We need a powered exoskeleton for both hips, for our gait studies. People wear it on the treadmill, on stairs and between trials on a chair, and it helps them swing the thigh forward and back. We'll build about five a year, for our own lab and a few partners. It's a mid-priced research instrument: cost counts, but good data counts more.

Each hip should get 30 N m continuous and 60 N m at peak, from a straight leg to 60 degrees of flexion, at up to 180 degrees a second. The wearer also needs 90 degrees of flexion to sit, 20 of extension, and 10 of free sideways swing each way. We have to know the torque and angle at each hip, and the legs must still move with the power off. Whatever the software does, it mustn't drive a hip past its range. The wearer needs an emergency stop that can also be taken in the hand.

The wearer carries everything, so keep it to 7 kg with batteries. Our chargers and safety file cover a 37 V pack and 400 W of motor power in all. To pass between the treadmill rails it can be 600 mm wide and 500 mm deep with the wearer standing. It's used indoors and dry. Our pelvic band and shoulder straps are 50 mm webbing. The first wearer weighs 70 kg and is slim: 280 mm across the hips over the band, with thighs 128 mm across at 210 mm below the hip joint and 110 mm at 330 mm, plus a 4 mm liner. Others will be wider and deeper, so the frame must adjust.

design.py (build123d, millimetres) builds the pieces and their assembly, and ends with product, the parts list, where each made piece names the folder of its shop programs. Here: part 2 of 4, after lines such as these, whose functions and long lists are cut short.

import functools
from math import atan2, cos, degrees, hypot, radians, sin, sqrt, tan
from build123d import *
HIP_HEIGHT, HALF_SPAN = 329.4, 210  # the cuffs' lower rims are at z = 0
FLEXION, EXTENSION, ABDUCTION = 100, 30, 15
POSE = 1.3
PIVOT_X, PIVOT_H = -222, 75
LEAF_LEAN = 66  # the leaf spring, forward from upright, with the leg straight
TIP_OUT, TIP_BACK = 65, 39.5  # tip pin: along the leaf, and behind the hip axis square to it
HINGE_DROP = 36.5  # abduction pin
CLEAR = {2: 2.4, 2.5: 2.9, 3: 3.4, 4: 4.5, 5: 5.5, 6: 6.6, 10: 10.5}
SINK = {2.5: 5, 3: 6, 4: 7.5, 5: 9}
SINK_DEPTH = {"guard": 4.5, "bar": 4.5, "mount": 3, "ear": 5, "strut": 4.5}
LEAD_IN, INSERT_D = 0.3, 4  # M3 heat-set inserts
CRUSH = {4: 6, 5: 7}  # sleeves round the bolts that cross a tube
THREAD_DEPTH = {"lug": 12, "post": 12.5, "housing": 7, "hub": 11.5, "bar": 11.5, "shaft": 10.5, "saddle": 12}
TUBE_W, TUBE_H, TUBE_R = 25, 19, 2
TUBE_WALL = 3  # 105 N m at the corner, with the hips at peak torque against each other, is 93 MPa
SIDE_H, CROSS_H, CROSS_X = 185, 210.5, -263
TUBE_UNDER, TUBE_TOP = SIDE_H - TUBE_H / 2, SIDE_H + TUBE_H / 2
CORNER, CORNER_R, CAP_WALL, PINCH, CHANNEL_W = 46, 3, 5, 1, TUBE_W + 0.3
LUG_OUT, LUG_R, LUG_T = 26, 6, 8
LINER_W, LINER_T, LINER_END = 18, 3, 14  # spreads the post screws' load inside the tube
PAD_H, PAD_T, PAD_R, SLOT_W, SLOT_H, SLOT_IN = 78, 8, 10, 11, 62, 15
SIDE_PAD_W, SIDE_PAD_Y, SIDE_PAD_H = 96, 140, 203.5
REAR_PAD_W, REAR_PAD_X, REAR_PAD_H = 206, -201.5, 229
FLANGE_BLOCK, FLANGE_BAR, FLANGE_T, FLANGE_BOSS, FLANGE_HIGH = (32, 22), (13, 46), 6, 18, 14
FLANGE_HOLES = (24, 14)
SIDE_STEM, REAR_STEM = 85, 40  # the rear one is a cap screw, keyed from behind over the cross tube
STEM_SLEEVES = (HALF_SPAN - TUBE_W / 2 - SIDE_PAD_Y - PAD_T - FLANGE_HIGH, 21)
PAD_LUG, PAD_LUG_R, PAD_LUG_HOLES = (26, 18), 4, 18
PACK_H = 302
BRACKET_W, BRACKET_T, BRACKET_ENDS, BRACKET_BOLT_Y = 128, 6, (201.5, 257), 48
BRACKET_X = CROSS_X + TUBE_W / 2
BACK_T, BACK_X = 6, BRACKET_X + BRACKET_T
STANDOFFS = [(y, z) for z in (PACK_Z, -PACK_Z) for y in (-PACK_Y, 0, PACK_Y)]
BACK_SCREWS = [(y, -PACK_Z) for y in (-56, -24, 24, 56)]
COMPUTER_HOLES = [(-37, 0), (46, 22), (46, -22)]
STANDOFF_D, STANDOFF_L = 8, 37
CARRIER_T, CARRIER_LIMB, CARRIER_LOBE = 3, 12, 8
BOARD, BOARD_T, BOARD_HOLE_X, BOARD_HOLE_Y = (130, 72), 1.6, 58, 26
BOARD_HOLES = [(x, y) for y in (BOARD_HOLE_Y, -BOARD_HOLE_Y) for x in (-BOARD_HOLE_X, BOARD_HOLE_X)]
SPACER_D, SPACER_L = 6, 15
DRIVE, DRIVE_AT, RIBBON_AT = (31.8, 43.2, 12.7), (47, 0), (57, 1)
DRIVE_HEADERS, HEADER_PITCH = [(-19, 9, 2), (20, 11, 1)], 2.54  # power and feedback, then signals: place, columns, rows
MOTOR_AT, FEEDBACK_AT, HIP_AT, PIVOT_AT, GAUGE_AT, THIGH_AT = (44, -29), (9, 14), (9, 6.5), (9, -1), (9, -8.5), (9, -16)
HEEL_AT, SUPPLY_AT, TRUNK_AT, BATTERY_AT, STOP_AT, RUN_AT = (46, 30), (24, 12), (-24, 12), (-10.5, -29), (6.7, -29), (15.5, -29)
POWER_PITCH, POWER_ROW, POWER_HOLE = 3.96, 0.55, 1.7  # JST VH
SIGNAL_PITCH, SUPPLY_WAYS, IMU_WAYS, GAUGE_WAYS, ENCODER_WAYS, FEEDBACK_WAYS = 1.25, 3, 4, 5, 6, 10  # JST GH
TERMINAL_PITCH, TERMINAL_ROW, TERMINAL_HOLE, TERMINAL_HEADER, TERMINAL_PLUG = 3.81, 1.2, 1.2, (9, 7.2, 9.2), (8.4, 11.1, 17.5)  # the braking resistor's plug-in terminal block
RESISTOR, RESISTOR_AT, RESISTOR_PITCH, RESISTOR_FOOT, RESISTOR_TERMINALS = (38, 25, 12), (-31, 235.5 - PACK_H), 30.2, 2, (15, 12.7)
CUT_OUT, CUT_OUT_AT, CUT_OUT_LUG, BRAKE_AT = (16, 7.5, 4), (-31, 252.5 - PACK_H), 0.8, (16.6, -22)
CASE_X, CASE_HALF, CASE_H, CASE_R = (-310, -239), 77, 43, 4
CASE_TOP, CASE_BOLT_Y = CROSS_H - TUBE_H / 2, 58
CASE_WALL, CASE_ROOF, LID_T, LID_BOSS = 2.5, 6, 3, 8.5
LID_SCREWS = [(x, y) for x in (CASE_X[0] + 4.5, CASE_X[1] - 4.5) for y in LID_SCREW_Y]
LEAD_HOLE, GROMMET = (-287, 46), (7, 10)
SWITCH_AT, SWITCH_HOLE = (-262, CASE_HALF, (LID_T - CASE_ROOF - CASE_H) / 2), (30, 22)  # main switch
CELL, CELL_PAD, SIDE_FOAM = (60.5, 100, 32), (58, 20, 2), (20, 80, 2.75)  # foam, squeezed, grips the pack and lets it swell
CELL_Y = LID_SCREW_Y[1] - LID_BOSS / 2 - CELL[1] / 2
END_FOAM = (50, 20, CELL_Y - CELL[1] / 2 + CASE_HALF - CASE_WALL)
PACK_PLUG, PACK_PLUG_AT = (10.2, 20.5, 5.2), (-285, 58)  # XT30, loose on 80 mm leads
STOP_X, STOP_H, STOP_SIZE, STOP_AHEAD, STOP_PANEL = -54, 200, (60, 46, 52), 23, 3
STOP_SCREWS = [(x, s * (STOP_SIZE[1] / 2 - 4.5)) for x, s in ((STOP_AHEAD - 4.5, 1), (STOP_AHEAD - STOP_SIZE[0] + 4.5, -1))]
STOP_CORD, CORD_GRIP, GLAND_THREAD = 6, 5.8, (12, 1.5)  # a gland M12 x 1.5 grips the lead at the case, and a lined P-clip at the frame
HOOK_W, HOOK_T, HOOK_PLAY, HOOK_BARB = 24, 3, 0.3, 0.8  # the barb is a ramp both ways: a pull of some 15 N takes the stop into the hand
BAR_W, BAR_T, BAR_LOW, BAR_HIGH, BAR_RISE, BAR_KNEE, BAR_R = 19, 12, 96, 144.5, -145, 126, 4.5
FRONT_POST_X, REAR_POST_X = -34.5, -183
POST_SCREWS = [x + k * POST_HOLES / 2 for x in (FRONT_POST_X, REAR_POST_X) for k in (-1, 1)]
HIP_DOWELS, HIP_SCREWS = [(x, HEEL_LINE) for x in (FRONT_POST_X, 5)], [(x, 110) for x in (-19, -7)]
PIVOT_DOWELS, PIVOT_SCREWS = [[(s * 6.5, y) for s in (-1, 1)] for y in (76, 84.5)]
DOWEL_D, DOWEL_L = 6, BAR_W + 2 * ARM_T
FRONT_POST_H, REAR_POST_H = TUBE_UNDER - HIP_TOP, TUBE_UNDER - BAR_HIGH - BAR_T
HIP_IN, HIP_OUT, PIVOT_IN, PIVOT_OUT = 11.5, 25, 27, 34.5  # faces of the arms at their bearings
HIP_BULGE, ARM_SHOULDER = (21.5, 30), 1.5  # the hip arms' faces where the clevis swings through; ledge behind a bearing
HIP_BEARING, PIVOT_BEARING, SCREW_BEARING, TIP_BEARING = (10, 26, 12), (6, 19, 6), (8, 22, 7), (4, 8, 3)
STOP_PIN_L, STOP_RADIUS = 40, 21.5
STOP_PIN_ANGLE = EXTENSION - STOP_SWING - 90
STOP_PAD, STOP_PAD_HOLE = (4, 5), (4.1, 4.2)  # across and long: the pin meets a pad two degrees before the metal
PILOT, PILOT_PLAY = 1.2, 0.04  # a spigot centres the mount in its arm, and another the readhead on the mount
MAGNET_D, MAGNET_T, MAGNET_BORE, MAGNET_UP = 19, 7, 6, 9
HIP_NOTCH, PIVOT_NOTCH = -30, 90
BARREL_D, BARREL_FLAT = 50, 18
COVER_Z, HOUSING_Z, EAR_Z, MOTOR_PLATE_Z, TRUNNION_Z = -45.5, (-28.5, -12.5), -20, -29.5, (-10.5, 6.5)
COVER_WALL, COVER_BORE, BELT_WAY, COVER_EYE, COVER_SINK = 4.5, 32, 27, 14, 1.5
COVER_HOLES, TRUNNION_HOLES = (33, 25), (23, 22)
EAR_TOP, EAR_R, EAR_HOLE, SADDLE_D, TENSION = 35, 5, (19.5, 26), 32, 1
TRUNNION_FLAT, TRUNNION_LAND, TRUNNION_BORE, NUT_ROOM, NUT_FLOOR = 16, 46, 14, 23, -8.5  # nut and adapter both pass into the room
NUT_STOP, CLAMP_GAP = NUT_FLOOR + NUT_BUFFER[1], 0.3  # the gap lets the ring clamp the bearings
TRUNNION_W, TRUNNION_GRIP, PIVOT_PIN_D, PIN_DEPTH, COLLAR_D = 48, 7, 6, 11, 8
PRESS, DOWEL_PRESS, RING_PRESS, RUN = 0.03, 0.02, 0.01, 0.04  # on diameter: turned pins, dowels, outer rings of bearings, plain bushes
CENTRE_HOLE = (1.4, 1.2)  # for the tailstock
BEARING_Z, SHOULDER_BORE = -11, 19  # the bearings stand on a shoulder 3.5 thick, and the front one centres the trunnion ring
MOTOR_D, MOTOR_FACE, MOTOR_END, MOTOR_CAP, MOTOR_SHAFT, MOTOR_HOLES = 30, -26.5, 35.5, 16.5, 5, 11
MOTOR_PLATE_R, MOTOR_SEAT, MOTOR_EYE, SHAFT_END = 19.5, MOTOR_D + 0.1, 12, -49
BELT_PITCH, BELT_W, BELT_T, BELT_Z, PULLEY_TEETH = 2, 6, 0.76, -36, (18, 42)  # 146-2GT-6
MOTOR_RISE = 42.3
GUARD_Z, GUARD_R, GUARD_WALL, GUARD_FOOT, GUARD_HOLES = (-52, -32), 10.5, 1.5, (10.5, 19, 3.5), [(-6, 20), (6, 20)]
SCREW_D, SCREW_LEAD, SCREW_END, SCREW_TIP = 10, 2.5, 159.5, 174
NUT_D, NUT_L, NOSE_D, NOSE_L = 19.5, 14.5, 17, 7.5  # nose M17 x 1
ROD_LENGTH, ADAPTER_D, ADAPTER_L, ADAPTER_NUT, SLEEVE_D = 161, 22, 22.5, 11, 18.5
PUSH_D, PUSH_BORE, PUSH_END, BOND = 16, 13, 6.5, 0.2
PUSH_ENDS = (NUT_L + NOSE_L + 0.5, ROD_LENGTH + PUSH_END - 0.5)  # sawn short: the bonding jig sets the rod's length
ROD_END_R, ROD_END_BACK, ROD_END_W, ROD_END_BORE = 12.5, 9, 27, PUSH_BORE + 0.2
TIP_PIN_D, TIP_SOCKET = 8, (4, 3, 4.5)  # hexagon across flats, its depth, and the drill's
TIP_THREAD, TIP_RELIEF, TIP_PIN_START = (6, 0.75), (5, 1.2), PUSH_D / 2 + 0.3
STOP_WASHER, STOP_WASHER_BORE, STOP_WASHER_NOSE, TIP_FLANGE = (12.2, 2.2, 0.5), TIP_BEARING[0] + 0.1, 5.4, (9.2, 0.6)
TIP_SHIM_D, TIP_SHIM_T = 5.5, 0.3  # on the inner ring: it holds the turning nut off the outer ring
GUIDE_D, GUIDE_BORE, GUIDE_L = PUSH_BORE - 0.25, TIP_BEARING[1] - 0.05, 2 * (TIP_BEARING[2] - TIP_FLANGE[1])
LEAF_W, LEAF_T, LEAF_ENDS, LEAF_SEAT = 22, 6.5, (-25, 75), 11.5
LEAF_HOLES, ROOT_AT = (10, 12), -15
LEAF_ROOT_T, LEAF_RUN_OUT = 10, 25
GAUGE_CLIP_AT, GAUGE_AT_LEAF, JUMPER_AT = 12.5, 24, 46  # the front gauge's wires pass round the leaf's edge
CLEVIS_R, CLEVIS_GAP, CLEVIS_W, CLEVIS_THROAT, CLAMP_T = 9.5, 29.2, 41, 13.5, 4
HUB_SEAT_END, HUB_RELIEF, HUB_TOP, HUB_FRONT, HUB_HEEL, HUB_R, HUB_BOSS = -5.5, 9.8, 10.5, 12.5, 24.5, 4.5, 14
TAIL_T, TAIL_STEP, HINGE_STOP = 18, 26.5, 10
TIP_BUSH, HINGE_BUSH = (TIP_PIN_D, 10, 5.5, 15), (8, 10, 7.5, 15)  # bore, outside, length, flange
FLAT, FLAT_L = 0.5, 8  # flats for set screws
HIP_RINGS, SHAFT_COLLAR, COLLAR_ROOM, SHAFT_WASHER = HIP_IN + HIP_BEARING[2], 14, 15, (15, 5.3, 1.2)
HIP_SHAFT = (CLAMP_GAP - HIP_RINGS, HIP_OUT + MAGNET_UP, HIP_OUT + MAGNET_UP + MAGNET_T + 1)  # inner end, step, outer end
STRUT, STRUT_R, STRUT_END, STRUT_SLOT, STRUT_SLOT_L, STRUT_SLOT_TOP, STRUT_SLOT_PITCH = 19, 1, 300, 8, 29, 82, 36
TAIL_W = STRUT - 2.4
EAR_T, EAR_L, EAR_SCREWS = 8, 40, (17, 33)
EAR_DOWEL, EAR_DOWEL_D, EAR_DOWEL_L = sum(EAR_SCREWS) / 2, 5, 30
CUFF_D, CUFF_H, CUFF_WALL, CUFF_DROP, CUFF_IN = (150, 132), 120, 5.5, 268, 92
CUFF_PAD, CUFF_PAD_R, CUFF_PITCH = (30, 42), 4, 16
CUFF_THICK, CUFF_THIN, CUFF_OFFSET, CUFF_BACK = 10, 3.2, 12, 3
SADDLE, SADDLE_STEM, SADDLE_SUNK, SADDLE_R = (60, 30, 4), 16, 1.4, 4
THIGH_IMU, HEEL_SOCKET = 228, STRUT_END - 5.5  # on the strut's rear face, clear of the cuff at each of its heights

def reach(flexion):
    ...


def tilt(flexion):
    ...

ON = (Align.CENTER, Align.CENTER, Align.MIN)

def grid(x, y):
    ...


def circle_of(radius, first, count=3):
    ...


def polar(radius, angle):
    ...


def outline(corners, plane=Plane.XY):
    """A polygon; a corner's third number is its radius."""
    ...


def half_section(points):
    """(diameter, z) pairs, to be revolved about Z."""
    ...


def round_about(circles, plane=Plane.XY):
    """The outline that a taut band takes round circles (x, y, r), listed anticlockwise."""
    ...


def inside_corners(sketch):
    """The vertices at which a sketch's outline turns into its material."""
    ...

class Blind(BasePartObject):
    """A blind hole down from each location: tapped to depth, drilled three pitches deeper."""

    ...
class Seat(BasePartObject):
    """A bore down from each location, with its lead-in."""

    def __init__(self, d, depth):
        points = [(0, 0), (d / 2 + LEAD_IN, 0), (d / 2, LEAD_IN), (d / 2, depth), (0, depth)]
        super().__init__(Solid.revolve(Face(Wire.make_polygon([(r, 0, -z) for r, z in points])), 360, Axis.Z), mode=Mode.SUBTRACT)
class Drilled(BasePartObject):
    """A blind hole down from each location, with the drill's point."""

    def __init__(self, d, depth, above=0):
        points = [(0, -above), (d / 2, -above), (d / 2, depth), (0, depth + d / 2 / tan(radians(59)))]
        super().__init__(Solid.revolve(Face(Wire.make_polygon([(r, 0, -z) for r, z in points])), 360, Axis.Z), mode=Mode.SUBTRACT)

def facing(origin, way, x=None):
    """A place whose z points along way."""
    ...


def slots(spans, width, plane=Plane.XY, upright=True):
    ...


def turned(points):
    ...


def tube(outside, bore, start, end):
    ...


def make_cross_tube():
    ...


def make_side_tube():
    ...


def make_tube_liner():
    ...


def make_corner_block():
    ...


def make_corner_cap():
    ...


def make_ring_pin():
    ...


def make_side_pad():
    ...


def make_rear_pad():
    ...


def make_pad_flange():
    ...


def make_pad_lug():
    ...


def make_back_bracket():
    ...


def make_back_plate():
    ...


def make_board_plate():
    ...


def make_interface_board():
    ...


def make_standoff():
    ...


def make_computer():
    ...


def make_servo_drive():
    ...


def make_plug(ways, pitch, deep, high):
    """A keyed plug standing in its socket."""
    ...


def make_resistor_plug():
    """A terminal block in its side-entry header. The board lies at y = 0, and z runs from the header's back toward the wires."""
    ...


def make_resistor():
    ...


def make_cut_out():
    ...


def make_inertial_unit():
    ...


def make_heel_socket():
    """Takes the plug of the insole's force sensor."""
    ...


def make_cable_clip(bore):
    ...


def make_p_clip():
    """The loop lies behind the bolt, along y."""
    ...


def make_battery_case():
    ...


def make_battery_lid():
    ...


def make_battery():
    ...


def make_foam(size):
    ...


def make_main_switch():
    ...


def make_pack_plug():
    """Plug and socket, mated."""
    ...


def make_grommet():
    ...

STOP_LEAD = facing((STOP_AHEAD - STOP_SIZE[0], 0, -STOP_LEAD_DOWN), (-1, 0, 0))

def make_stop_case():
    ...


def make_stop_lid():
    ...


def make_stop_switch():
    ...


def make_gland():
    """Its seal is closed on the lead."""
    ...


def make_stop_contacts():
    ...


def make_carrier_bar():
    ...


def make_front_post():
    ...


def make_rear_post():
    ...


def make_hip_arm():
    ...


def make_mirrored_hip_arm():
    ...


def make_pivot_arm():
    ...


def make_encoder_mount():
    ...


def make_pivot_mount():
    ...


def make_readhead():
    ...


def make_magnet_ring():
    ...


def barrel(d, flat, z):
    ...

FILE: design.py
def make_motor_housing():
    rear, front = HOUSING_Z
    r = BARREL_D / 2
    with BuildPart() as piece:
        extrude(barrel(BARREL_D, BARREL_FLAT, rear), front - rear)
        extrude(outline([(r, 0), (r, EAR_TOP, EAR_R), (-r, EAR_TOP, EAR_R), (-r, 0)], Plane.XY.offset(EAR_Z)), front - EAR_Z)
        with Locations((0, MOTOR_RISE)):
            Hole(SADDLE_D / 2)
        with Locations((0, 0, front)):
            Seat(SCREW_BEARING[1], front - BEARING_Z + 2 * SCREW_BEARING[2])
            Hole(SHOULDER_BORE / 2)
            with Locations(*grid(*TRUNNION_HOLES)):
                Blind(3, THREAD_DEPTH["housing"])
        with Locations(*[facing((x, y, rear), (0, 0, -1)) for x, y in grid(*COVER_HOLES)]):
            Blind(3, THREAD_DEPTH["housing"])
        with Locations(*[(s * EAR_HOLE[0], EAR_HOLE[1]) for s in (-1, 1)]):
            Hole(4 / 2)
    return piece.part


def make_pulley_cover():
    with BuildPart() as piece:
        with Locations((0, 0, COVER_Z)):
            Cylinder(BARREL_D / 2, COVER_WALL, align=ON)
        extrude(barrel(BARREL_D, BARREL_FLAT, COVER_Z), HOUSING_Z[0] - COVER_Z)
        with BuildSketch(Plane.XY.offset(COVER_Z + COVER_WALL)):
            Circle(COVER_BORE / 2)
            Rectangle(BELT_WAY, BARREL_D, align=(Align.CENTER, Align.MIN))
        extrude(amount=BARREL_D, mode=Mode.SUBTRACT)
        Hole(COVER_EYE / 2)
        with Locations(*[facing((x, y, COVER_Z), (0, 0, -1)) for x, y in grid(*COVER_HOLES)]):
            CounterBoreHole(CLEAR[3] / 2, SINK[3] / 2, COVER_SINK)
        with Locations(*GUARD_HOLES):
            Hole(3 / 2)
    return piece.part


def make_belt_guard():
    (rear, front), (x, y, r) = GUARD_Z, GUARD_FOOT
    with BuildPart() as piece:
        for inset, z, mode in ((0, rear, Mode.ADD), (GUARD_WALL, COVER_Z, Mode.SUBTRACT)):
            extrude(round_about([(x, y, r - inset), (0, MOTOR_RISE, GUARD_R - inset), (-x, y, r - inset)], Plane.XY.offset(z)), front - z, mode=mode)
        with Locations((0, MOTOR_RISE, rear + GUARD_WALL)):
            Cylinder(GUARD_R - GUARD_WALL - 0.2, front - rear, align=ON, mode=Mode.SUBTRACT)
        with Locations((0, 0, COVER_Z)):
            Cylinder(BARREL_D / 2 + 0.3, front - rear, align=ON, mode=Mode.SUBTRACT)
        with Locations(*[facing((*at, rear), (0, 0, -1)) for at in GUARD_HOLES]):
            CounterBoreHole(CLEAR[3] / 2, SINK[3] / 2, SINK_DEPTH["guard"])
    return piece.part


def make_trunnion_ring():
    (rear, front), land = TRUNNION_Z, HOUSING_Z[1] + CLAMP_GAP
    with BuildPart() as piece:
        extrude(barrel(BARREL_D, TRUNNION_FLAT, rear), front - rear)
        extrude(barrel(TRUNNION_LAND, TRUNNION_FLAT, rear), land - rear)
        Box(TRUNNION_W, 2 * BARREL_D, BARREL_D, mode=Mode.INTERSECT)
        with Locations(facing((0, 0, land), (0, 0, -1))):
            Seat(SCREW_BEARING[1] + PILOT_PLAY, BEARING_Z - land)  # its floor clamps the outer rings
        with Locations((0, 0, front)):
            CounterBoreHole(TRUNNION_BORE / 2, NUT_ROOM / 2, front - NUT_FLOOR)
            with Locations(*grid(*TRUNNION_HOLES)):
                CounterBoreHole(CLEAR[3] / 2, SINK[3] / 2, front - HOUSING_Z[1] - TRUNNION_GRIP)
        with Locations(*[facing((s * TRUNNION_W / 2, 0, 0), (s, 0, 0)) for s in (-1, 1)]):
            Seat(PIVOT_PIN_D, TRUNNION_W / 2)
    return piece.part


def make_motor_plate():
    x, y = EAR_HOLE
    r = BARREL_D / 2 - x
    with BuildPart() as piece:
        extrude(round_about([(x, y, r), (0, MOTOR_RISE, MOTOR_PLATE_R), (-x, y, r)], Plane.XY.offset(EAR_Z)), EAR_Z - MOTOR_PLATE_Z, dir=(0, 0, -1))
        with Locations((0, MOTOR_RISE, EAR_Z)):
            Seat(MOTOR_SEAT, EAR_Z - MOTOR_FACE)
            Hole(MOTOR_EYE / 2)
            with Locations(*circle_of(MOTOR_HOLES, 90)):
                Hole(CLEAR[3] / 2)
        with BuildSketch():
            with Locations((x, y), (-x, y)):
                SlotCenterToCenter(2 * TENSION, CLEAR[4], rotation=90)
        extrude(amount=MOTOR_PLATE_Z, mode=Mode.SUBTRACT)
    return piece.part


def centred(end):
    return [(CENTRE_HOLE[0], end), (0, end - CENTRE_HOLE[1])]


def trunnion_pin(end, tip):
    d, c, start = PIVOT_PIN_D, LEAD_IN, TRUNNION_W / 2 - PIN_DEPTH
    return turned([(0, start), (d + PRESS - 2 * c, start), (d + PRESS, start + 2 * c), (d + PRESS, TRUNNION_W / 2), (COLLAR_D, TRUNNION_W / 2),
                   (COLLAR_D, PIVOT_IN), (d, PIVOT_IN), (d, end - c), (d - 2 * c, end), *tip])


def make_pivot_pin():
    end = PIVOT_OUT - 1
    return trunnion_pin(end, [(0, end)])


def make_encoder_pin():
    end = PIVOT_OUT + MAGNET_UP + MAGNET_T + 1
    return trunnion_pin(end, centred(end))


def make_motor():
    with BuildPart() as piece:
        revolve(half_section([(MOTOR_SHAFT + 0.1, MOTOR_FACE), (MOTOR_D, MOTOR_FACE), (MOTOR_D, MOTOR_END), (MOTOR_SHAFT + 0.1, MOTOR_END),
                              (MOTOR_SHAFT + 0.1, MOTOR_END - 8), (14, MOTOR_END - 8), (14, MOTOR_FACE + 8), (MOTOR_SHAFT + 0.1, MOTOR_FACE + 8)]), Axis.Z)
        with Locations(*[(x, y, MOTOR_FACE) for x, y in circle_of(MOTOR_HOLES, 90)]):
            Cylinder(3 / 2, 4.5, align=ON, mode=Mode.SUBTRACT)
    return piece.part


def make_motor_encoder():
    end = MOTOR_END + MOTOR_CAP
    return turned([(0, MOTOR_END), (MOTOR_D, MOTOR_END), (MOTOR_D, end - 0.6), (MOTOR_D - 1.2, end), (0, end)])


def make_motor_rotor():
    with BuildPart() as piece:
        revolve(half_section([(0, SHAFT_END), (MOTOR_SHAFT, SHAFT_END), (MOTOR_SHAFT, MOTOR_FACE + 8.1), (13.4, MOTOR_FACE + 8.1), (13.4, MOTOR_END - 8.1),
                              (MOTOR_SHAFT, MOTOR_END - 8.1), (MOTOR_SHAFT, MOTOR_END - 1), (0, MOTOR_END - 1)]), Axis.Z)
        with Locations((MOTOR_SHAFT - FLAT, 0, SHAFT_END)):
            Box(MOTOR_SHAFT, MOTOR_SHAFT, 9, align=ON, mode=Mode.SUBTRACT)
    return piece.part


def pulley_radius(teeth):
    return teeth / radians(360) * BELT_PITCH - 0.254


PULLEY_FACES = (BELT_Z - BELT_W / 2 - 1.3, BELT_Z + BELT_W / 2 + 1.3)
MOTOR_SET_Z, SCREW_SET_Z = SHAFT_END + 4.5, PULLEY_FACES[1] + 1.6


def pulley(teeth, bore, hub, set_z):
    r, (rear, front) = pulley_radius(teeth), PULLEY_FACES
    with BuildPart() as piece:
        with BuildSketch(Plane.XY.offset(rear)):
            Circle(r)
            with PolarLocations(r - 0.2, teeth):
                Circle(0.555, mode=Mode.SUBTRACT)
        extrude(amount=front - rear)
        with Locations((0, 0, rear), (0, 0, front - 0.8)):
            Cylinder(r + 1.8, 0.8, align=ON)
        revolve(half_section(hub), Axis.Z)
        with Locations((0, 0, BELT_Z)):
            Hole(bore / 2)
        with Locations(facing((0, 0, set_z), (1, 0, 0))):
            Cylinder(3 / 2, 8, align=ON, mode=Mode.SUBTRACT)
    return piece.part


def make_motor_pulley():
    return pulley(PULLEY_TEETH[0], MOTOR_SHAFT, [(0, SHAFT_END), (14, SHAFT_END), (14, PULLEY_FACES[0]), (0, PULLEY_FACES[0])], MOTOR_SET_Z)


def make_screw_pulley():
    face, end = PULLEY_FACES[1], BEARING_Z - 2 * SCREW_BEARING[2]
    return pulley(PULLEY_TEETH[1], SCREW_BEARING[0], [(0, face), (16, face), (16, end - 0.6), (11, end - 0.6), (11, end), (0, end)], SCREW_SET_Z)


def make_belt():
    small, large = map(pulley_radius, PULLEY_TEETH)
    with BuildPart() as piece:
        for thick, mode in ((BELT_T, Mode.ADD), (0.02, Mode.SUBTRACT)):
            extrude(round_about([(0, 0, large + thick), (0, MOTOR_RISE, small + thick)], Plane.XY.offset(BELT_Z)), BELT_W / 2, both=True, mode=mode)
    return piece.part


TIP_BEARING_Z = SCREW_END + sum(STOP_WASHER[1:])
TIP_SHIM_Z = TIP_BEARING_Z + 2 * TIP_BEARING[2]
TIP_NUT_Z = TIP_SHIM_Z + TIP_SHIM_T


def make_ball_screw():
    journal, tip, shoulder = SCREW_BEARING[0], TIP_BEARING[0], PULLEY_FACES[0] + 0.8
    turns = int((SCREW_END - BEARING_Z - 3) / SCREW_LEAD)
    with BuildPart() as piece:
        revolve(half_section([(0, SHAFT_END - 1), (5, SHAFT_END - 1), (6, SHAFT_END - 0.5), (6, shoulder), (journal - 0.6, shoulder), (journal, shoulder + 0.3),
                              (journal, BEARING_Z), (11.5, BEARING_Z), (11.5, BEARING_Z + 2), (SCREW_D, BEARING_Z + 2), (SCREW_D, SCREW_END), (tip, SCREW_END),
                              (tip, SCREW_TIP - 0.5), (tip - 1, SCREW_TIP), (0, SCREW_TIP)]), Axis.Z)
        with BuildSketch(Plane.XZ):  # the ball track is drawn as rings
            with Locations(*[(SCREW_D / 2 + 0.1, SCREW_END - 1.5 - k * SCREW_LEAD) for k in range(turns)]):
                RegularPolygon(0.95, 6, rotation=0)
        revolve(axis=Axis.Z, mode=Mode.SUBTRACT)
        with Locations((journal - FLAT, 0, SCREW_SET_Z)):
            Box(journal, journal, 4, mode=Mode.SUBTRACT)
    return piece.part


def make_stop_washer():
    d, t, nose = STOP_WASHER
    return turned([(STOP_WASHER_BORE, 0), (d, 0), (d, t), (STOP_WASHER_NOSE, t), (STOP_WASHER_NOSE, t + nose), (STOP_WASHER_BORE, t + nose)])


def make_tip_race():
    _, outside, wide = TIP_BEARING
    flange, t = TIP_FLANGE
    return turned([(5.8, 0.2), (7.2, 0.2), (7.2, 0), (flange, 0), (flange, t), (outside, t), (outside, wide), (5.8, wide)])  # the shield lies back


def make_guide_bush():
    bore, d, long, c = GUIDE_BORE, GUIDE_D, GUIDE_L, LEAD_IN
    return turned([(bore, 0), (d - 2 * c, 0), (d, c), (d, long - c), (d - 2 * c, long), (bore, long)])


# ======== Push rod. z = 0 is the ball nut's rear face.
def make_ball_nut():
    bore = SCREW_D + 0.1
    return turned([(bore, 0), (NUT_D - 1, 0), (NUT_D, 0.5), (NUT_D, NUT_L), (NOSE_D, NUT_L), (NOSE_D, NUT_L + NOSE_L), (bore, NUT_L + NOSE_L)])


def make_nut_adapter():
    bore, c = PUSH_D + BOND, LEAD_IN
    return turned([(NOSE_D, 0), (ADAPTER_D - 1, 0), (ADAPTER_D, 0.5), (ADAPTER_D, ADAPTER_NUT), (SLEEVE_D, ADAPTER_NUT + 2), (SLEEVE_D, ADAPTER_L),
                   (bore + 2 * c, ADAPTER_L), (bore, ADAPTER_L - c), (bore, NOSE_L + 1.5), (NOSE_D, NOSE_L + 1.5)])


def make_push_tube():
    return tube(PUSH_D, PUSH_BORE, *PUSH_ENDS)


def eye(radius, back):
    """A round end about the origin, with a square back toward -x."""
    with BuildSketch() as sketch:
        with BuildLine():
            Polyline((0, radius), (-back, radius), (-back, -radius), (0, -radius))
            ThreePointArc((0, -radius), (radius, 0), (0, radius))
        make_face()
    return sketch.sketch


def make_rod_end():
    """Bored through, so that the screw's tip and its guide can pass between the pins at full flexion."""
    with BuildPart() as piece:
        extrude(eye(ROD_END_R, ROD_END_BACK), ROD_END_W / 2, both=True)
        with Locations(facing((-ROD_END_BACK, 0, 0), (-1, 0, 0))):
            Seat(PUSH_D + BOND, ROD_END_BACK + PUSH_END)
            Hole(ROD_END_BORE / 2)
        Hole(TIP_THREAD[0] / 2)
    return piece.part


def make_tip_pin():
    """A headless shoulder screw: the journal's shoulder is drawn tight on the rod end, and the thread passes freely through the bush."""
    (thread, _), (core, relief), (key, deep, drilled) = TIP_THREAD, TIP_RELIEF, TIP_SOCKET
    d, start, shoulder, end, c = TIP_PIN_D, TIP_PIN_START, ROD_END_W / 2, CLEVIS_W / 2, LEAD_IN
    with BuildPart() as piece:
        revolve(half_section([(0, start), (core, start), (thread, start + (thread - core) / 2), (thread, shoulder - relief), (core, shoulder - relief), (core, shoulder),
                              (d - 2 * c, shoulder), (d, shoulder + c), (d, end - c), (d - 2 * c, end), (0, end)]), Axis.Z)
        with Locations((0, 0, end)):
            Drilled(key - 0.05, drilled)
        with BuildSketch(Plane.XY.offset(end)):
            RegularPolygon(key / 2, 6, major_radius=False)
        extrude(amount=-deep, mode=Mode.SUBTRACT)
    return piece.part


# ======== Crank. In the leaf's frame y runs along the leaf and x toward its front face.
def leaf_holes(middle):
    return [(middle + y, z) for y, z in grid(*LEAF_HOLES)]


BLADE_START = HUB_SEAT_END + sqrt(LEAF_RUN_OUT ** 2 - (LEAF_RUN_OUT - LEAF_ROOT_T + LEAF_T) ** 2)


def make_leaf_spring(grinding_stock=0):
    root, tip = LEAF_ENDS
    with BuildPart() as piece:
        with BuildSketch(Plane.XY.offset(-grinding_stock)):
            with Locations(((root + tip) / 2, 0)):
                Rectangle(tip - root, LEAF_W)
            with Locations(*leaf_holes(ROOT_AT), *leaf_holes(TIP_OUT)):
                Circle(CLEAR[4] / 2, mode=Mode.SUBTRACT)
        extrude(amount=LEAF_ROOT_T + grinding_stock)
        wheel = [(x, LEAF_T + LEAF_RUN_OUT, LEAF_RUN_OUT - grinding_stock) for x in (BLADE_START, tip + 1)]
        extrude(round_about(wheel, Plane.XZ), LEAF_W, both=True, mode=Mode.SUBTRACT)
    return piece.part


def make_gauge():
    with BuildPart() as piece:
        Box(12, 10, 0.5, align=ON)
    return piece.part


def make_tip_clevis():
    back = TIP_BACK - LEAF_SEAT - LEAF_T
    with BuildPart() as piece:
        extrude(eye(CLEVIS_R, back + LEAF_T - 0.3), CLEVIS_W / 2, both=True)
        with Locations((-back - LEAF_T, 0, 0)):
            Box(2 * LEAF_T, CLEVIS_W, LEAF_W + 0.3, mode=Mode.SUBTRACT)  # channel for the leaf
        Box(2 * CLEVIS_THROAT, CLEVIS_W, CLEVIS_GAP, mode=Mode.SUBTRACT)
        Hole(TIP_BUSH[1] / 2)
        with Locations(*[facing((-back, y, z), (-1, 0, 0)) for y, z in leaf_holes(0)]):
            Hole(4 / 2)
    return piece.part


def make_leaf_clamp():
    with BuildPart() as piece:
        with BuildSketch():
            RectangleRounded(2 * CLEVIS_R, CLEVIS_W, 1)
            with Locations(*leaf_holes(0)):
                Circle(CLEAR[4] / 2, mode=Mode.SUBTRACT)
        extrude(amount=CLAMP_T)
    return piece.part


def leaning(x, y):
    """A point of the leaf's frame in the hub's."""
    a = radians(LEAF_LEAN)
    return x * cos(a) + y * sin(a), y * cos(a) - x * sin(a)


def make_hip_hub():
    a, half, end = radians(LEAF_LEAN), TAIL_W / 2, -HINGE_DROP - HINGE_STOP + 0.5
    heel = leaning((HUB_HEEL + LEAF_ENDS[0] * cos(a)) / sin(a), LEAF_ENDS[0])
    throat = leaning(HUB_FRONT, (half - HUB_FRONT * cos(a)) / sin(a))
    with BuildPart() as piece:
        extrude(outline([leaning(-LEAF_SEAT, LEAF_ENDS[0]), leaning(-LEAF_SEAT, HUB_SEAT_END), (*leaning(-HUB_RELIEF, HUB_SEAT_END + 3), HUB_R),
                         (*leaning(-HUB_RELIEF, HUB_TOP), HUB_R), (*leaning(HUB_FRONT, HUB_TOP), 3), (*throat, HUB_R), (half, end), (-half, end),
                         (-half, heel[1], HUB_R), (*heel, 3)]), LEAF_W / 2, both=True)
        Cylinder(HUB_BOSS / 2, 2 * HIP_IN)
        for s in (-1, 1):  # the tail is thinner, and its bevels stop abduction on the strut's end
            stop = [HINGE_DROP + (HINGE_STOP - z * sin(radians(ABDUCTION))) / cos(radians(ABDUCTION)) for z in (TAIL_T / 2, 0)]
            extrude(outline([(-TAIL_STEP, s * LEAF_W), (-TAIL_STEP, s * TAIL_T / 2), (-stop[0], s * TAIL_T / 2), (-stop[1], 0), (-stop[1], s * LEAF_W)], Plane.YZ),
                    TAIL_W, both=True, mode=Mode.SUBTRACT)
        with Locations(*[facing((0, 0, s * HIP_IN), (0, 0, s)) for s in (-1, 1)]):
            Seat(HIP_BEARING[0], HIP_IN)
        with Locations(facing((half, -HINGE_DROP, 0), (1, 0, 0))):
            Seat(HINGE_BUSH[0] - DOWEL_PRESS, TAIL_W)
        with Locations(*[facing((*polar(STOP_RADIUS, STOP_PIN_ANGLE), s * LEAF_W / 2), (0, 0, s)) for s in (-1, 1)]):
            Seat(DOWEL_D - DOWEL_PRESS, LEAF_W / 2)
        with Locations(Rot(0, 0, -LEAF_LEAN)):
            with Locations(*[facing((-LEAF_SEAT, y, z), (-1, 0, 0)) for y, z in leaf_holes(ROOT_AT)]):
                Blind(4, THREAD_DEPTH["hub"])
            with Locations(facing((0, HUB_TOP, 0), (0, 1, 0))):
                Hole(4 / 2, HUB_TOP)
    return piece.part


def make_hip_shaft():
    d, c, (start, step, end) = HIP_BEARING[0], LEAD_IN, HIP_SHAFT
    with BuildPart() as piece:
        revolve(half_section([(0, start), (d - 2 * c, start), (d, start + c), (d, HIP_RINGS), (SHAFT_COLLAR, HIP_RINGS), (SHAFT_COLLAR, HIP_OUT), (d, HIP_OUT),
                              (d, step - c), (d - 2 * c, step), (MAGNET_BORE, step), (MAGNET_BORE, end - c), (MAGNET_BORE - 2 * c, end), (0, end)]), Axis.Z)
        with Locations(facing((0, 0, start), (0, 0, -1))):
            Blind(5, THREAD_DEPTH["shaft"])
        with Locations((0, d - FLAT, 0)):
            Box(d, d, FLAT_L, mode=Mode.SUBTRACT)
    return piece.part


def make_bush(bore, outside, long, flange):
    """A flanged plain bush; z = 0 is under the flange."""
    return turned([(bore + RUN, 1), (flange, 1), (flange, 0), (outside, 0), (outside, 1 + 2 * LEAD_IN - long), (outside - 2 * LEAD_IN, 1 - long), (bore + RUN, 1 - long)])


# ======== Thigh
def make_hinge_ear():
    """The ears hold the bushes, 24.5 apart: the drive's 56 N m across the hinge is 38 MPa on them at its peak."""
    with BuildPart() as piece:
        extrude(eye(STRUT / 2, EAR_L), EAR_T)
        with Locations(*[(-x, 0, EAR_T) for x in EAR_SCREWS]):
            CounterBoreHole(CLEAR[5] / 2, SINK[5] / 2, SINK_DEPTH["ear"])
        for x, d in ((0, HINGE_BUSH[1]), (-EAR_DOWEL, EAR_DOWEL_D)):
            with Locations(facing((x, 0, 0), (0, 0, -1))):
                Seat(d, EAR_T)
    return piece.part


def make_thigh_strut():
    top = HINGE_DROP + HINGE_STOP
    first = [STRUT_SLOT_TOP + k * STRUT_SLOT_PITCH for k in range(4)]
    with BuildPart() as piece:
        with BuildSketch(Plane.XZ.offset(top)):
            RectangleRounded(STRUT, STRUT, STRUT_R)
        extrude(amount=STRUT_END - top)
        extrude(slots([(-y - STRUT_SLOT_L, -y) for y in first], STRUT_SLOT), STRUT, both=True, mode=Mode.SUBTRACT)
        with Locations((0, -CUFF_DROP + CUFF_PITCH / 2, STRUT / 2)), GridLocations(0, CUFF_PITCH, 1, 5):
            CounterBoreHole(CLEAR[4] / 2, SINK[4] / 2, SINK_DEPTH["strut"])
        with Locations(*[facing((0, -HINGE_DROP - y, 0), (1, 0, 0)) for y in EAR_SCREWS]):
            Hole(5 / 2)
        with Locations(facing((STRUT / 2, -HINGE_DROP - EAR_DOWEL, 0), (1, 0, 0))):
            Seat(EAR_DOWEL_D - DOWEL_PRESS, STRUT)
    return piece.part


CUFF_FACE, CUFF_MIDDLE = CUFF_IN - STRUT / 2, sum(CUFF_D) / 4
SADDLE_INSIDE = CUFF_MIDDLE - CUFF_THICK + CUFF_BACK + CUFF_OFFSET + SADDLE_SUNK


def cuff_room(rim, middle, offset=0):
    """A barrel that leaves these walls at the rims and half way up, on the strut's side, before CUFF_BACK is added to the outside there."""
    top, bottom = (d / 2 - rim for d in CUFF_D)
    with BuildPart() as room:
        with BuildSketch(Plane.XZ):
            with BuildLine():
                side = ThreePointArc((bottom, -CUFF_H / 2), (CUFF_MIDDLE - middle, 0), (top, CUFF_H / 2))
                Polyline(side @ 1, (-offset, CUFF_H / 2), (-offset, -CUFF_H / 2), side @ 0)
            make_face()
        revolve(axis=Axis((-offset, 0, 0), (0, 0, 1)))
    return room.part


def saddle_section(play=0):
    wide, _, thick = SADDLE
    with BuildSketch() as section:
        with Locations((-CUFF_OFFSET, 0)):
            Circle(SADDLE_INSIDE + thick)
        Rectangle(CUFF_FACE, wide + 2 * play, align=(Align.MIN, Align.CENTER), mode=Mode.INTERSECT)
        Rectangle(CUFF_FACE, SADDLE_STEM + 2 * play, align=(Align.MIN, Align.CENTER))
        fillet(inside_corners(section), SADDLE_R)
    return section.sketch


def make_thigh_cuff():
    top, bottom = CUFF_D
    room = cuff_room(CUFF_WALL, CUFF_THIN) & cuff_room(CUFF_WALL - 1, CUFF_THICK - CUFF_BACK, CUFF_OFFSET)
    with BuildPart() as piece:
        with Locations((CUFF_BACK / 2, 0)):
            Cone((bottom + CUFF_BACK) / 2, (top + CUFF_BACK) / 2, CUFF_H)
        with BuildSketch(Plane.YZ):
            RectangleRounded(*CUFF_PAD, 3)
        extrude(amount=CUFF_FACE - CLAMP_GAP)
        fillet(piece.edges(Select.NEW), CUFF_PAD_R)
        add(room, mode=Mode.SUBTRACT)
        fillet([e for e in piece.edges() if abs(e.center().Z) > CUFF_H / 2 - 0.1], 1)
        extrude(saddle_section(BOND), SADDLE[1] / 2 + BOND, both=True, mode=Mode.SUBTRACT)
    return piece.part


def make_cuff_plate():
    with BuildPart() as piece:
        extrude(saddle_section(), SADDLE[1] / 2, both=True)
        with Locations((-CUFF_OFFSET, 0)):
            Hole(SADDLE_INSIDE)
        with Locations(*[facing((CUFF_FACE, 0, s * CUFF_PITCH / 2), (1, 0, 0)) for s in (-1, 1)]):
            Blind(4, THREAD_DEPTH["saddle"])
    return piece.part


# ======== Standard parts
@functools.cache
def make_screw(size, length, button=False):
    """ISO 4762 or ISO 7380."""
    key = {2: 1.5, 2.5: 2, 3: 2.5, 4: 3, 5: 4, 10: 8}[size]
    head = {2: 3.8, 2.5: 4.5, 3: 5.5, 4: 7, 5: 8.5, 10: 16}[size]
    crown, high = [(head, 0), (head, 0.9 * size), (0.9 * head, size), (0, size)], size
    if button:
        head, high, key = 1.9 * size, 0.55 * size, key - 0.5
        crown = [(head, 0), (head, 0.15 * high), (0.9 * head, 0.42 * high), (0.7 * head, 0.76 * high), (0.45 * head, high), (0, high)]
    with BuildPart() as piece:
        revolve(half_section([(0, -length), (0.76 * size, -length), (size, 0.12 * size - length), (size, 0), *crown]), Axis.Z)
        with BuildSketch(Plane.XY.offset(high)):
            RegularPolygon(key / 2, 6, major_radius=False)
        extrude(amount=-0.55 * high, mode=Mode.SUBTRACT)
    return piece.part


@functools.cache
def make_set_screw(size, length):
    with BuildPart() as piece:
        revolve(half_section([(0, -length), (0.76 * size, -length), (size, 0.12 * size - length), (size, 0), (0, 0)]), Axis.Z)
        with BuildSketch():
            RegularPolygon(size / 4, 6, major_radius=False)
        extrude(amount=-0.39 * length, mode=Mode.SUBTRACT)
    return piece.part


@functools.cache
def make_nut(size, flats, high, collar=0):
    with BuildPart() as piece:
        with BuildSketch():
            RegularPolygon(flats / 2, 6, major_radius=False)
        extrude(amount=high)
        c = 0.06 * flats
        revolve(half_section([(0, 0), (flats, 0), (1.16 * flats, c), (1.16 * flats, high - c), (flats, high), (0, high)]), Axis.Z, mode=Mode.INTERSECT)
        if collar:
            revolve(half_section([(0, high), (0.94 * flats, high), (0.8 * flats, high + collar), (0, high + collar)]), Axis.Z)
        Hole(size / 2)
    return piece.part

def make_thumb_screw(length):
    """DIN 653 M3."""
    return turned([(0, -length), (2.3, -length), (3, 0.35 - length), (3, 0), (11.4, 0), (12, 0.3), (12, 2.2), (11.4, 2.5), (0, 2.5)])


def make_dowel(d, length):
    return turned([(0, 0), (0.8 * d, 0), (d, 0.1 * d), (d, length - 0.1 * d), (0.8 * d, length), (0, length)])


def make_stem(length):
    return turned([(0, 0), (10, 0), (10, 0.6 - length), (8.8, -length), (0, -length)])


def make_inner_ring(bore, outside, wide):
    return tube(bore + 0.32 * (outside - bore), bore, 0, wide)


def make_outer_ring(bore, outside, wide):
    inside = bore + 0.36 * (outside - bore)
    return turned([(inside, 0), (outside - 0.6, 0), (outside, 0.3), (outside, wide - 0.3), (outside - 0.6, wide), (inside, wide)])


# ======== Places. Side 0 is the wearer's right, side 1 the left.
SIDES, SIGN = (0, 1), (-1, 1)
BODY = Pos(0, 0, HIP_HEIGHT)
RAIL = [BODY * Pos(0, s * HALF_SPAN, 0) for s in SIGN]
SIDE = [r * Plane.XZ.location for r in RAIL]
TURN = [Rot(0, 0, 0), Rot(0, 180, 0)]  # TURN[k] points z outboard on side k
CRANK = [s * Rot(0, 0, POSE) for s in SIDE]
LEG = [CRANK[k] * TURN[k] for k in SIDES]
LEAF = [c * Rot(0, 0, -LEAF_LEAN) for c in CRANK]
LEAF_FACE = [f * facing((-LEAF_SEAT, 0, 0), (-1, 0, 0), (0, 1, 0)) for f in LEAF]
PIVOT = [s * Pos(PIVOT_X, PIVOT_H) for s in SIDE]
ROCKED = [p * Rot(0, 0, tilt(POSE)) for p in PIVOT]
ACT = [r * Rot(0, 90, 0) for r in ROCKED]
MOTOR = [a * Pos(0, MOTOR_RISE) for a in ACT]
ROD = [a * Pos(0, 0, reach(POSE) - ROD_LENGTH) for a in ACT]
TIP = [r * Pos(reach(POSE), 0) for r in ROCKED]
HIP_ARMS = [SIDE[k] * TURN[j] for k in SIDES for j in (1 - k, k)]  # the inner one, then the outer
PIVOT_ARMS = [PIVOT[k] * TURN[j] for k in SIDES for j in (1 - k, k)]
STOP_PINS = [c * Pos(*polar(STOP_RADIUS, STOP_PIN_ANGLE)) for c in CRANK]
STRUT_BACK = [LEG[k] * facing((SIGN[k] * STRUT / 2, 0, 0), (SIGN[k], 0, 0), (0, 0, -SIGN[k])) for k in SIDES]  # y runs up the strut
CUFFS = [leg * facing((0, -CUFF_DROP, -CUFF_IN), (0, 1, 0), (0, 0, 1)) for leg in LEG]
EARS = [c * facing((s * STRUT / 2, -HINGE_DROP, 0), (s, 0, 0), (0, 1, 0)) for c in CRANK for s in SIGN]
ENCODERS = [axis[k] * Rot(0, 0, notch) * Rot(180 * k, 0, 0) * Pos(0, 0, face)
            for k in SIDES for axis, notch, face in ((SIDE, HIP_NOTCH, HIP_OUT), (PIVOT, PIVOT_NOTCH, PIVOT_OUT))]
MAGNETS = [shaft[k] * TURN[k] * Pos(0, 0, face + MAGNET_UP) for k in SIDES for shaft, face in ((LEAF, HIP_OUT), (ROCKED, PIVOT_OUT))]
CORNERS = [r * Pos(CROSS_X, 0, (SIDE_H + CROSS_H) / 2) for r in RAIL]
CAPS = [r * place for r in RAIL for place in (Pos(CROSS_X, 0, CROSS_H), facing((CROSS_X, 0, SIDE_H), (0, 0, -1), (0, 1, 0)))]
PADS = [*[BODY * facing((0, s * (SIDE_PAD_Y + PAD_T), SIDE_PAD_H), (0, s, 0), (-s, 0, 0)) for s in SIGN],
        BODY * facing((REAR_PAD_X - PAD_T, 0, REAR_PAD_H), (-1, 0, 0), (0, -1, 0))]
FRONT = BODY * Pos(0, 0, PACK_H) * Plane.YZ.location
PLATE_X = BACK_X - STANDOFF_L - CARRIER_T
PCB = FRONT * Pos(0, 0, PLATE_X - SPACER_L) * Rot(0, 180, 0)
CASE = BODY * Pos(0, 0, CASE_TOP)
PACK_PLUG_PLACE = CASE * Pos(*PACK_PLUG_AT, LID_T - CASE_H + PACK_PLUG[2])
BRAKE, BRAKE_CUT_OUT = (FRONT * Pos(*at, BRACKET_X) * Rot(180, 0, 0) for at in (RESISTOR_AT, CUT_OUT_AT))
BRAKE_PLUG = PCB * facing((BRAKE_AT[0], BRAKE_AT[1] + TERMINAL_ROW, 0), (0, -1, 0), (-1, 0, 0))
SWITCH, TRUNK_IMU = CASE * facing(SWITCH_AT, (0, 1, 0), (1, 0, 0)), CASE * Pos(-291, 0)
STOP = RAIL[1] * Pos(STOP_X, (TUBE_W + HOOK_PLAY + STOP_SIZE[1]) / 2, STOP_H)
BIG_CLIP, SMALL_CLIP, GAUGE_CLIP = 11.5, 6.5, 2.5  # bores of the cable clips
CLIP_Y, CLIP_X, STRUT_CLIPS, STOP_CLIP_X = 118, (-208, -90), (114.5, 186.5), -190
ARM_CLIPS = [(-8, 70, HIP_BULGE[1]), (-8, 28, HIP_OUT)]


def socket(at, k=0):
    return PCB * Pos(-SIGN[k] * at[0], at[1], BOARD_T)


def point(place, x=0, y=0, z=0):
    return [round(v, 3) for v in (place * Pos(x, y, z)).position]


def way(place, x=0, y=0, z=1):
    return [round(v, 5) for v in ((place * Pos(x, y, z)).position - place.position).normalized()]


if __name__ == "__main__":
    side_tube, tube_liner, corner_block, corner_cap, ring_pin = make_side_tube(), make_tube_liner(), make_corner_block(), make_corner_cap(), make_ring_pin()
    side_pad, pad_flange, pad_lug, pad_stem = make_side_pad(), make_pad_flange(), make_pad_lug(), make_stem(SIDE_STEM)
    standoff, spacer, servo_drive, inertial_unit = make_standoff(), tube(SPACER_D, 3, -SPACER_L, 0), make_servo_drive(), make_inertial_unit()
    motor_plug, ribbon_plug = make_plug(3, POWER_PITCH, 8.5, 15), make_plug(12, HEADER_PITCH, 9, 13.5)
    computer_plug, sensor_plug, gauge_plug, encoder_plug, feedback_plug = (
        make_plug(ways, SIGNAL_PITCH, 4.2, 7) for ways in (SUPPLY_WAYS, IMU_WAYS, GAUGE_WAYS, ENCODER_WAYS, FEEDBACK_WAYS))
    battery, big_clip, small_clip, gauge_clip = make_battery(), make_cable_clip(BIG_CLIP), make_cable_clip(SMALL_CLIP), make_cable_clip(GAUGE_CLIP)
    carrier_bar, front_post, rear_post, hip_arm, pivot_arm = make_carrier_bar(), make_front_post(), make_rear_post(), make_hip_arm(), make_pivot_arm()
    hip_mount, pivot_mount, readhead, magnet_ring = make_encoder_mount(), make_pivot_mount(), make_readhead(), make_magnet_ring()
    motor_housing, pulley_cover, trunnion_ring, motor_plate = make_motor_housing(), make_pulley_cover(), make_trunnion_ring(), make_motor_plate()
    pivot_pin, encoder_pin, motor, motor_encoder, motor_rotor = make_pivot_pin(), make_encoder_pin(), make_motor(), make_motor_encoder(), make_motor_rotor()
    motor_pulley, screw_pulley, belt, ball_screw, ball_nut = make_motor_pulley(), make_screw_pulley(), make_belt(), make_ball_screw(), make_ball_nut()
    stop_washer, tip_race, guide_bush, belt_guard = make_stop_washer(), make_tip_race(), make_guide_bush(), make_belt_guard()
    nut_adapter, push_tube, rod_end, tip_pin = make_nut_adapter(), make_push_tube(), make_rod_end(), make_tip_pin()
    leaf_spring, gauge, tip_clevis, hip_hub, hip_shaft = make_leaf_spring(), make_gauge(), make_tip_clevis(), make_hip_hub(), make_hip_shaft()
    tip_bush, hinge_bush, hinge_ear, thigh_strut = make_bush(*TIP_BUSH), make_bush(*HINGE_BUSH), make_hinge_ear(), make_thigh_strut()
    thigh_cuff, cuff_plate, hinge_pin, dowel = make_thigh_cuff(), make_cuff_plate(), make_dowel(HINGE_BUSH[0], STRUT + 2 * EAR_T), make_dowel(DOWEL_D, DOWEL_L)
    mirrored_hip_arm, stop_pad = make_mirrored_hip_arm(), turned([(0, 0), (STOP_PAD[0], 0), STOP_PAD, (0, STOP_PAD[1])])
    inner = {size: make_inner_ring(*size) for size in (HIP_BEARING, PIVOT_BEARING, SCREW_BEARING, TIP_BEARING)}
    outer = {size: make_outer_ring(*size) for size in (HIP_BEARING, PIVOT_BEARING, SCREW_BEARING)}
    small_insert, small_washer, washer, thrust_washer = tube(INSERT_D, 3, -5, 0), tube(9, 4.3, 0, 0.8), tube(10, 5.3, 0, 1), tube(12, 6.4, 0, 1.6)
    leaf_clamp, heel_socket = make_leaf_clamp(), make_heel_socket()
    FLIP = Rot(180, 0, 0)
    screw_bearings = [a * Pos(0, 0, BEARING_Z - n * SCREW_BEARING[2]) for a in ACT for n in (2, 1)]
    tip_bearings = [a * Pos(0, 0, TIP_BEARING_Z + 2 * n * TIP_BEARING[2]) * Rot(180 * n, 0, 0) for a in ACT for n in (0, 1)]
    bracket_bolts = [FRONT * Pos(s * BRACKET_BOLT_Y, CROSS_H - PACK_H) for s in SIGN]
    case_bolts = [CASE * Pos(CROSS_X, s * CASE_BOLT_Y) for s in SIGN]
    lug_bolts = [r * Pos(s * PAD_LUG_HOLES / 2, 0, TUBE_UNDER) * FLIP for r in RAIL for s in SIGN]
    rear_stem = FRONT * Pos(0, REAR_PAD_H - PACK_H)
    arm_axes = [(axis[k], dowels, screws) for axis, dowels, screws in ((SIDE, HIP_DOWELS, HIP_SCREWS), (PIVOT, PIVOT_DOWELS, PIVOT_SCREWS)) for k in SIDES]
    arm_screws = [axis * Pos(*at) * TURN[j] for n, (axis, _, screws) in enumerate(arm_axes) for j in (1 - n % 2, n % 2) for at in screws]
    gauges = [Pos(GAUGE_AT_LEAF, 0, LEAF_T), Pos(GAUGE_AT_LEAF, 0) * FLIP]
    shaft_ends = [LEAF[k] * TURN[1 - k] * Pos(0, 0, HIP_RINGS) for k in SIDES]
    cell_walls = [CASE * facing((x - s * CASE_WALL, CELL_Y, SWITCH_AT[2]), (s, 0, 0), (0, 0, 1)) for x, s in zip(CASE_X, SIGN)]
    assembly = Compound(children=[
        BODY * Pos(CROSS_X, 0, CROSS_H) * make_cross_tube(),  # Cross tube-1
        *[r * Pos(0, 0, SIDE_H) * side_tube for r in RAIL],  # Side tube
        *[r * Pos(0, 0, TUBE_UNDER + TUBE_WALL) * tube_liner for r in RAIL],  # Tube liner
        *[c * corner_block for c in CORNERS],  # Corner block
        *[c * corner_cap for c in CAPS],  # Corner cap
        *[c * Pos(s * LUG_OUT, 0, PINCH / 2 + LUG_T) * make_screw(5, 16) for c in CAPS for s in SIGN],  # Corner screw
        *[c * ring_pin for c in CORNERS],  # Ring pin
        *[p * side_pad for p in PADS[:2]],  # Side pad
        PADS[2] * make_rear_pad(),  # Rear pad-1
        *[p * Pos(*at) * small_insert for p in PADS for at in grid(*FLANGE_HOLES)],  # Pad insert
        *[p * pad_flange for p in PADS],  # Pad flange
        *[p * Pos(*at, FLANGE_T) * make_screw(3, 10) for p in PADS for at in grid(*FLANGE_HOLES)],  # Pad screw
        *[p * Pos(0, 0, 1 + SIDE_STEM) * pad_stem for p in PADS[:2]],  # Side stem
        rear_stem * Pos(0, 0, BRACKET_X) * FLIP * make_screw(10, REAR_STEM),  # Rear stem-1
        *[p * Pos(0, 0, FLANGE_HIGH) * tube(FLANGE_BOSS, CLEAR[10], 0, STEM_SLEEVES[0]) for p in PADS[:2]],  # Side stem sleeve
        PADS[2] * Pos(0, 0, FLANGE_HIGH) * tube(FLANGE_BOSS, CLEAR[10], 0, STEM_SLEEVES[1]),  # Rear stem sleeve-1
        *[r * facing((0, s * TUBE_W / 2, SIDE_PAD_H), (0, s, 0), (1, 0, 0)) * make_nut(10, 16, 8.4) for r, s in zip(RAIL, SIGN)],  # Stem nut
        *[s * Pos(0, TUBE_TOP) * pad_lug for s in SIDE],  # Pad lug
        *[b * tube(CRUSH[4], 4.3, TUBE_WALL - TUBE_H, 0) for b in lug_bolts],  # Lug sleeve
        *[b * small_washer for b in lug_bolts],  # Lug washer
        *[b * Pos(0, 0, 0.8) * make_screw(4, 30, True) for b in lug_bolts],  # Lug screw
        FRONT * Pos(0, 0, BRACKET_X) * make_back_bracket(),  # Back bracket-1
        *[b * Pos(0, 0, BACK_X) * make_screw(5, 40) for b in bracket_bolts],  # Bracket bolt
        *[b * tube(CRUSH[5], 5.3, BRACKET_X - TUBE_W, BRACKET_X - TUBE_WALL) for b in bracket_bolts],  # Bracket sleeve
        *[b * Pos(0, 0, BRACKET_X - TUBE_W) * FLIP * washer for b in bracket_bolts],  # Bracket washer
        *[b * Pos(0, 0, BRACKET_X - TUBE_W - 1) * FLIP * make_nut(5, 8, 4.7, 1.5) for b in bracket_bolts],  # Bracket nut
        BRAKE * make_resistor(),  # Braking resistor-1
        *[BRAKE * Pos(s * RESISTOR_PITCH / 2, 0, RESISTOR_FOOT) * make_screw(4, 8, True) for s in SIGN],  # Resistor screw
        BRAKE_CUT_OUT * make_cut_out(),  # Thermal cut-out-1
        BRAKE_CUT_OUT * Pos(0, 0, CUT_OUT_LUG) * make_screw(3, 6, True),  # Cut-out screw-1
        FRONT * Pos(0, 0, BACK_X) * make_back_plate(),  # Back plate-1
        *[FRONT * Pos(*at, BACK_X + BACK_T) * make_screw(4, 12, True) for at in BACK_SCREWS],  # Back plate screw
        FRONT * Pos(0, 0, BACK_X) * make_computer(),  # Computer-1
        *[FRONT * Pos(*at, BACK_X + BACK_T) * make_screw(4, 10, True) for at in COMPUTER_HOLES],  # Computer screw
        *[FRONT * Pos(*at, BACK_X) * standoff for at in STANDOFFS],  # Standoff
        *[FRONT * Pos(*at, BACK_X + BACK_T) * make_screw(4, 12, True) for at in STANDOFFS],  # Standoff screw
        FRONT * Pos(0, 0, PLATE_X) * make_board_plate(),  # Board plate-1
        *[FRONT * Pos(*at, PLATE_X) * FLIP * make_screw(4, 10, True) for at in STANDOFFS],  # Board plate screw
        *[FRONT * Pos(*at, PLATE_X) * spacer for at in BOARD_HOLES],  # Spacer
        *[FRONT * Pos(*at, PLATE_X + CARRIER_T) * make_screw(3, 10, True) for at in BOARD_HOLES],  # Spacer screw
        PCB * make_interface_board(),  # Interface board-1
        *[PCB * Pos(*at, BOARD_T) * make_screw(3, 8, True) for at in BOARD_HOLES],  # Board screw
        *[socket(DRIVE_AT, k) * servo_drive for k in SIDES],  # Servo drive
        *[socket(MOTOR_AT, k) * motor_plug for k in SIDES],  # Motor plug
        *[socket(FEEDBACK_AT, k) * feedback_plug for k in SIDES],  # Feedback plug
        *[socket(at, k) * encoder_plug for k in SIDES for at in (HIP_AT, PIVOT_AT)],  # Encoder plug
        *[socket(GAUGE_AT, k) * gauge_plug for k in SIDES],  # Gauge plug
        *[socket(THIGH_AT, k) * sensor_plug for k in SIDES],  # Sensor plug
        socket(TRUNK_AT) * sensor_plug,  # Sensor plug-3
        socket(SUPPLY_AT) * computer_plug,  # Computer plug-1
        *[socket(RIBBON_AT, k) * Pos(0, 0, -BOARD_T) * Rot(180, 0, 90) * ribbon_plug for k in SIDES],  # Ribbon plug
        socket(BATTERY_AT) * make_plug(4, POWER_PITCH, 8.5, 15),  # Battery plug-1
        socket(STOP_AT) * make_plug(2, POWER_PITCH, 8.5, 15),  # Stop plug-1
        BRAKE_PLUG * make_resistor_plug(),  # Resistor plug-1
        CASE * make_battery_case(),  # Battery case-1
        *[b * tube(6, 5, -CASE_ROOF, 0) for b in case_bolts],  # Case insert
        *[b * tube(CRUSH[5], 5.3, TUBE_WALL, TUBE_H) for b in case_bolts],  # Case sleeve
        case_bolts[0] * Pos(0, 0, TUBE_H) * washer,  # Case washer-1
        case_bolts[1] * Pos(0, 0, TUBE_H) * make_p_clip(),  # Stop lead clamp-1
        *[b * Pos(0, 0, TUBE_H + 1) * make_screw(5, 25) for b in case_bolts],  # Case bolt
        CASE * Pos(*LEAD_HOLE) * make_grommet(),  # Grommet-1
        CASE * make_battery_lid(),  # Battery lid-1
        *[CASE * Pos(*at, LID_T - CASE_H) * FLIP * small_insert for at in LID_SCREWS],  # Lid insert
        *[CASE * Pos(*at, -CASE_H) * FLIP * make_thumb_screw(8) for at in LID_SCREWS],  # Lid screw
        CASE * Pos(sum(CASE_X) / 2, CELL_Y, LID_T - CASE_H) * battery,  # Battery-1
        CASE * Pos(sum(CASE_X) / 2, CELL_Y, -CASE_ROOF) * make_foam(CELL_PAD),  # Battery pad-1
        *[wall * make_foam(SIDE_FOAM) for wall in cell_walls],  # Side foam
        CASE * facing((sum(CASE_X) / 2, CASE_WALL - CASE_HALF, SWITCH_AT[2]), (0, -1, 0), (1, 0, 0)) * make_foam(END_FOAM),  # End foam-1
        PACK_PLUG_PLACE * make_pack_plug(),  # Pack plug-1
        SWITCH * make_main_switch(),  # Main switch-1
        STOP * make_stop_case(),  # Stop case-1
        STOP * make_stop_switch(),  # Stop switch-1
        STOP * tube(28, 22, -STOP_PANEL - 5, -STOP_PANEL),  # Stop nut-1
        STOP * make_stop_contacts(),  # Stop contacts-1
        STOP * STOP_LEAD * make_gland(),  # Stop gland-1
        STOP * STOP_LEAD * Pos(0, 0, -CASE_WALL) * FLIP * make_nut(GLAND_THREAD[0], 17, 5),  # Gland nut-1
        STOP * make_stop_lid(),  # Stop lid-1
        *[STOP * Pos(*at, LID_T - STOP_SIZE[2]) * FLIP * small_insert for at in STOP_SCREWS],  # Stop insert
        *[STOP * Pos(*at, -STOP_SIZE[2]) * FLIP * make_screw(3, 8, True) for at in STOP_SCREWS],  # Stop screw
        *[back * Pos(0, -THIGH_IMU) * inertial_unit for back in STRUT_BACK],  # Inertial unit
        TRUNK_IMU * inertial_unit,  # Inertial unit-3
        *[back * Pos(0, -HEEL_SOCKET) * Rot(0, 0, 180) * heel_socket for back in STRUT_BACK],  # Heel socket
        *[BODY * facing((CROSS_X - TUBE_W / 2, s * CLIP_Y, CROSS_H), (-1, 0, 0), (0, 1, 0)) * big_clip for s in SIGN],  # Loom clip
        *[r * facing((x, -s * TUBE_W / 2, SIDE_H), (0, -s, 0), (1, 0, 0)) * big_clip for r, s in zip(RAIL, SIGN) for x in CLIP_X],  # Loom clip
        *[SIDE[k] * facing((x, h, SIGN[k] * face), (0, 0, SIGN[k]), (0, 1, 0)) * small_clip for k in SIDES for x, h, face in ARM_CLIPS],  # Lead clip
        *[back * Pos(0, -y) * Rot(0, 0, 90) * small_clip for back in STRUT_BACK for y in STRUT_CLIPS],  # Lead clip
        RAIL[1] * facing((STOP_CLIP_X, TUBE_W / 2, SIDE_H), (0, 1, 0), (1, 0, 0)) * small_clip,  # Lead clip-9
        *[f * Pos(GAUGE_CLIP_AT, 0, LEAF_T) * gauge_clip for f in LEAF_FACE],  # Gauge clip
        *[s * carrier_bar for s in SIDE],  # Carrier bar
        *[s * Pos(FRONT_POST_X, TUBE_UNDER - FRONT_POST_H / 2) * front_post for s in SIDE],  # Front post
        *[s * Pos(REAR_POST_X, TUBE_UNDER - REAR_POST_H / 2) * rear_post for s in SIDE],  # Rear post
        *[r * Pos(x, 0, BAR_LOW + SINK_DEPTH["bar"]) * FLIP * make_screw(4, 25) for r in RAIL for x in POST_SCREWS[:2]],  # Foot screw
        *[r * Pos(x, 0, TUBE_UNDER + TUBE_WALL + LINER_T) * make_screw(4, 16) for r in RAIL for x in POST_SCREWS[:2]],  # Front post screw
        *[r * Pos(x, 0, TUBE_UNDER + TUBE_WALL + LINER_T) * make_screw(4, 35) for r in RAIL for x in POST_SCREWS[2:]],  # Rear post screw
        *[s * TURN[0] * hip_arm for s in SIDE],  # Hip arm
        *[s * TURN[1] * mirrored_hip_arm for s in SIDE],  # Mirrored hip arm
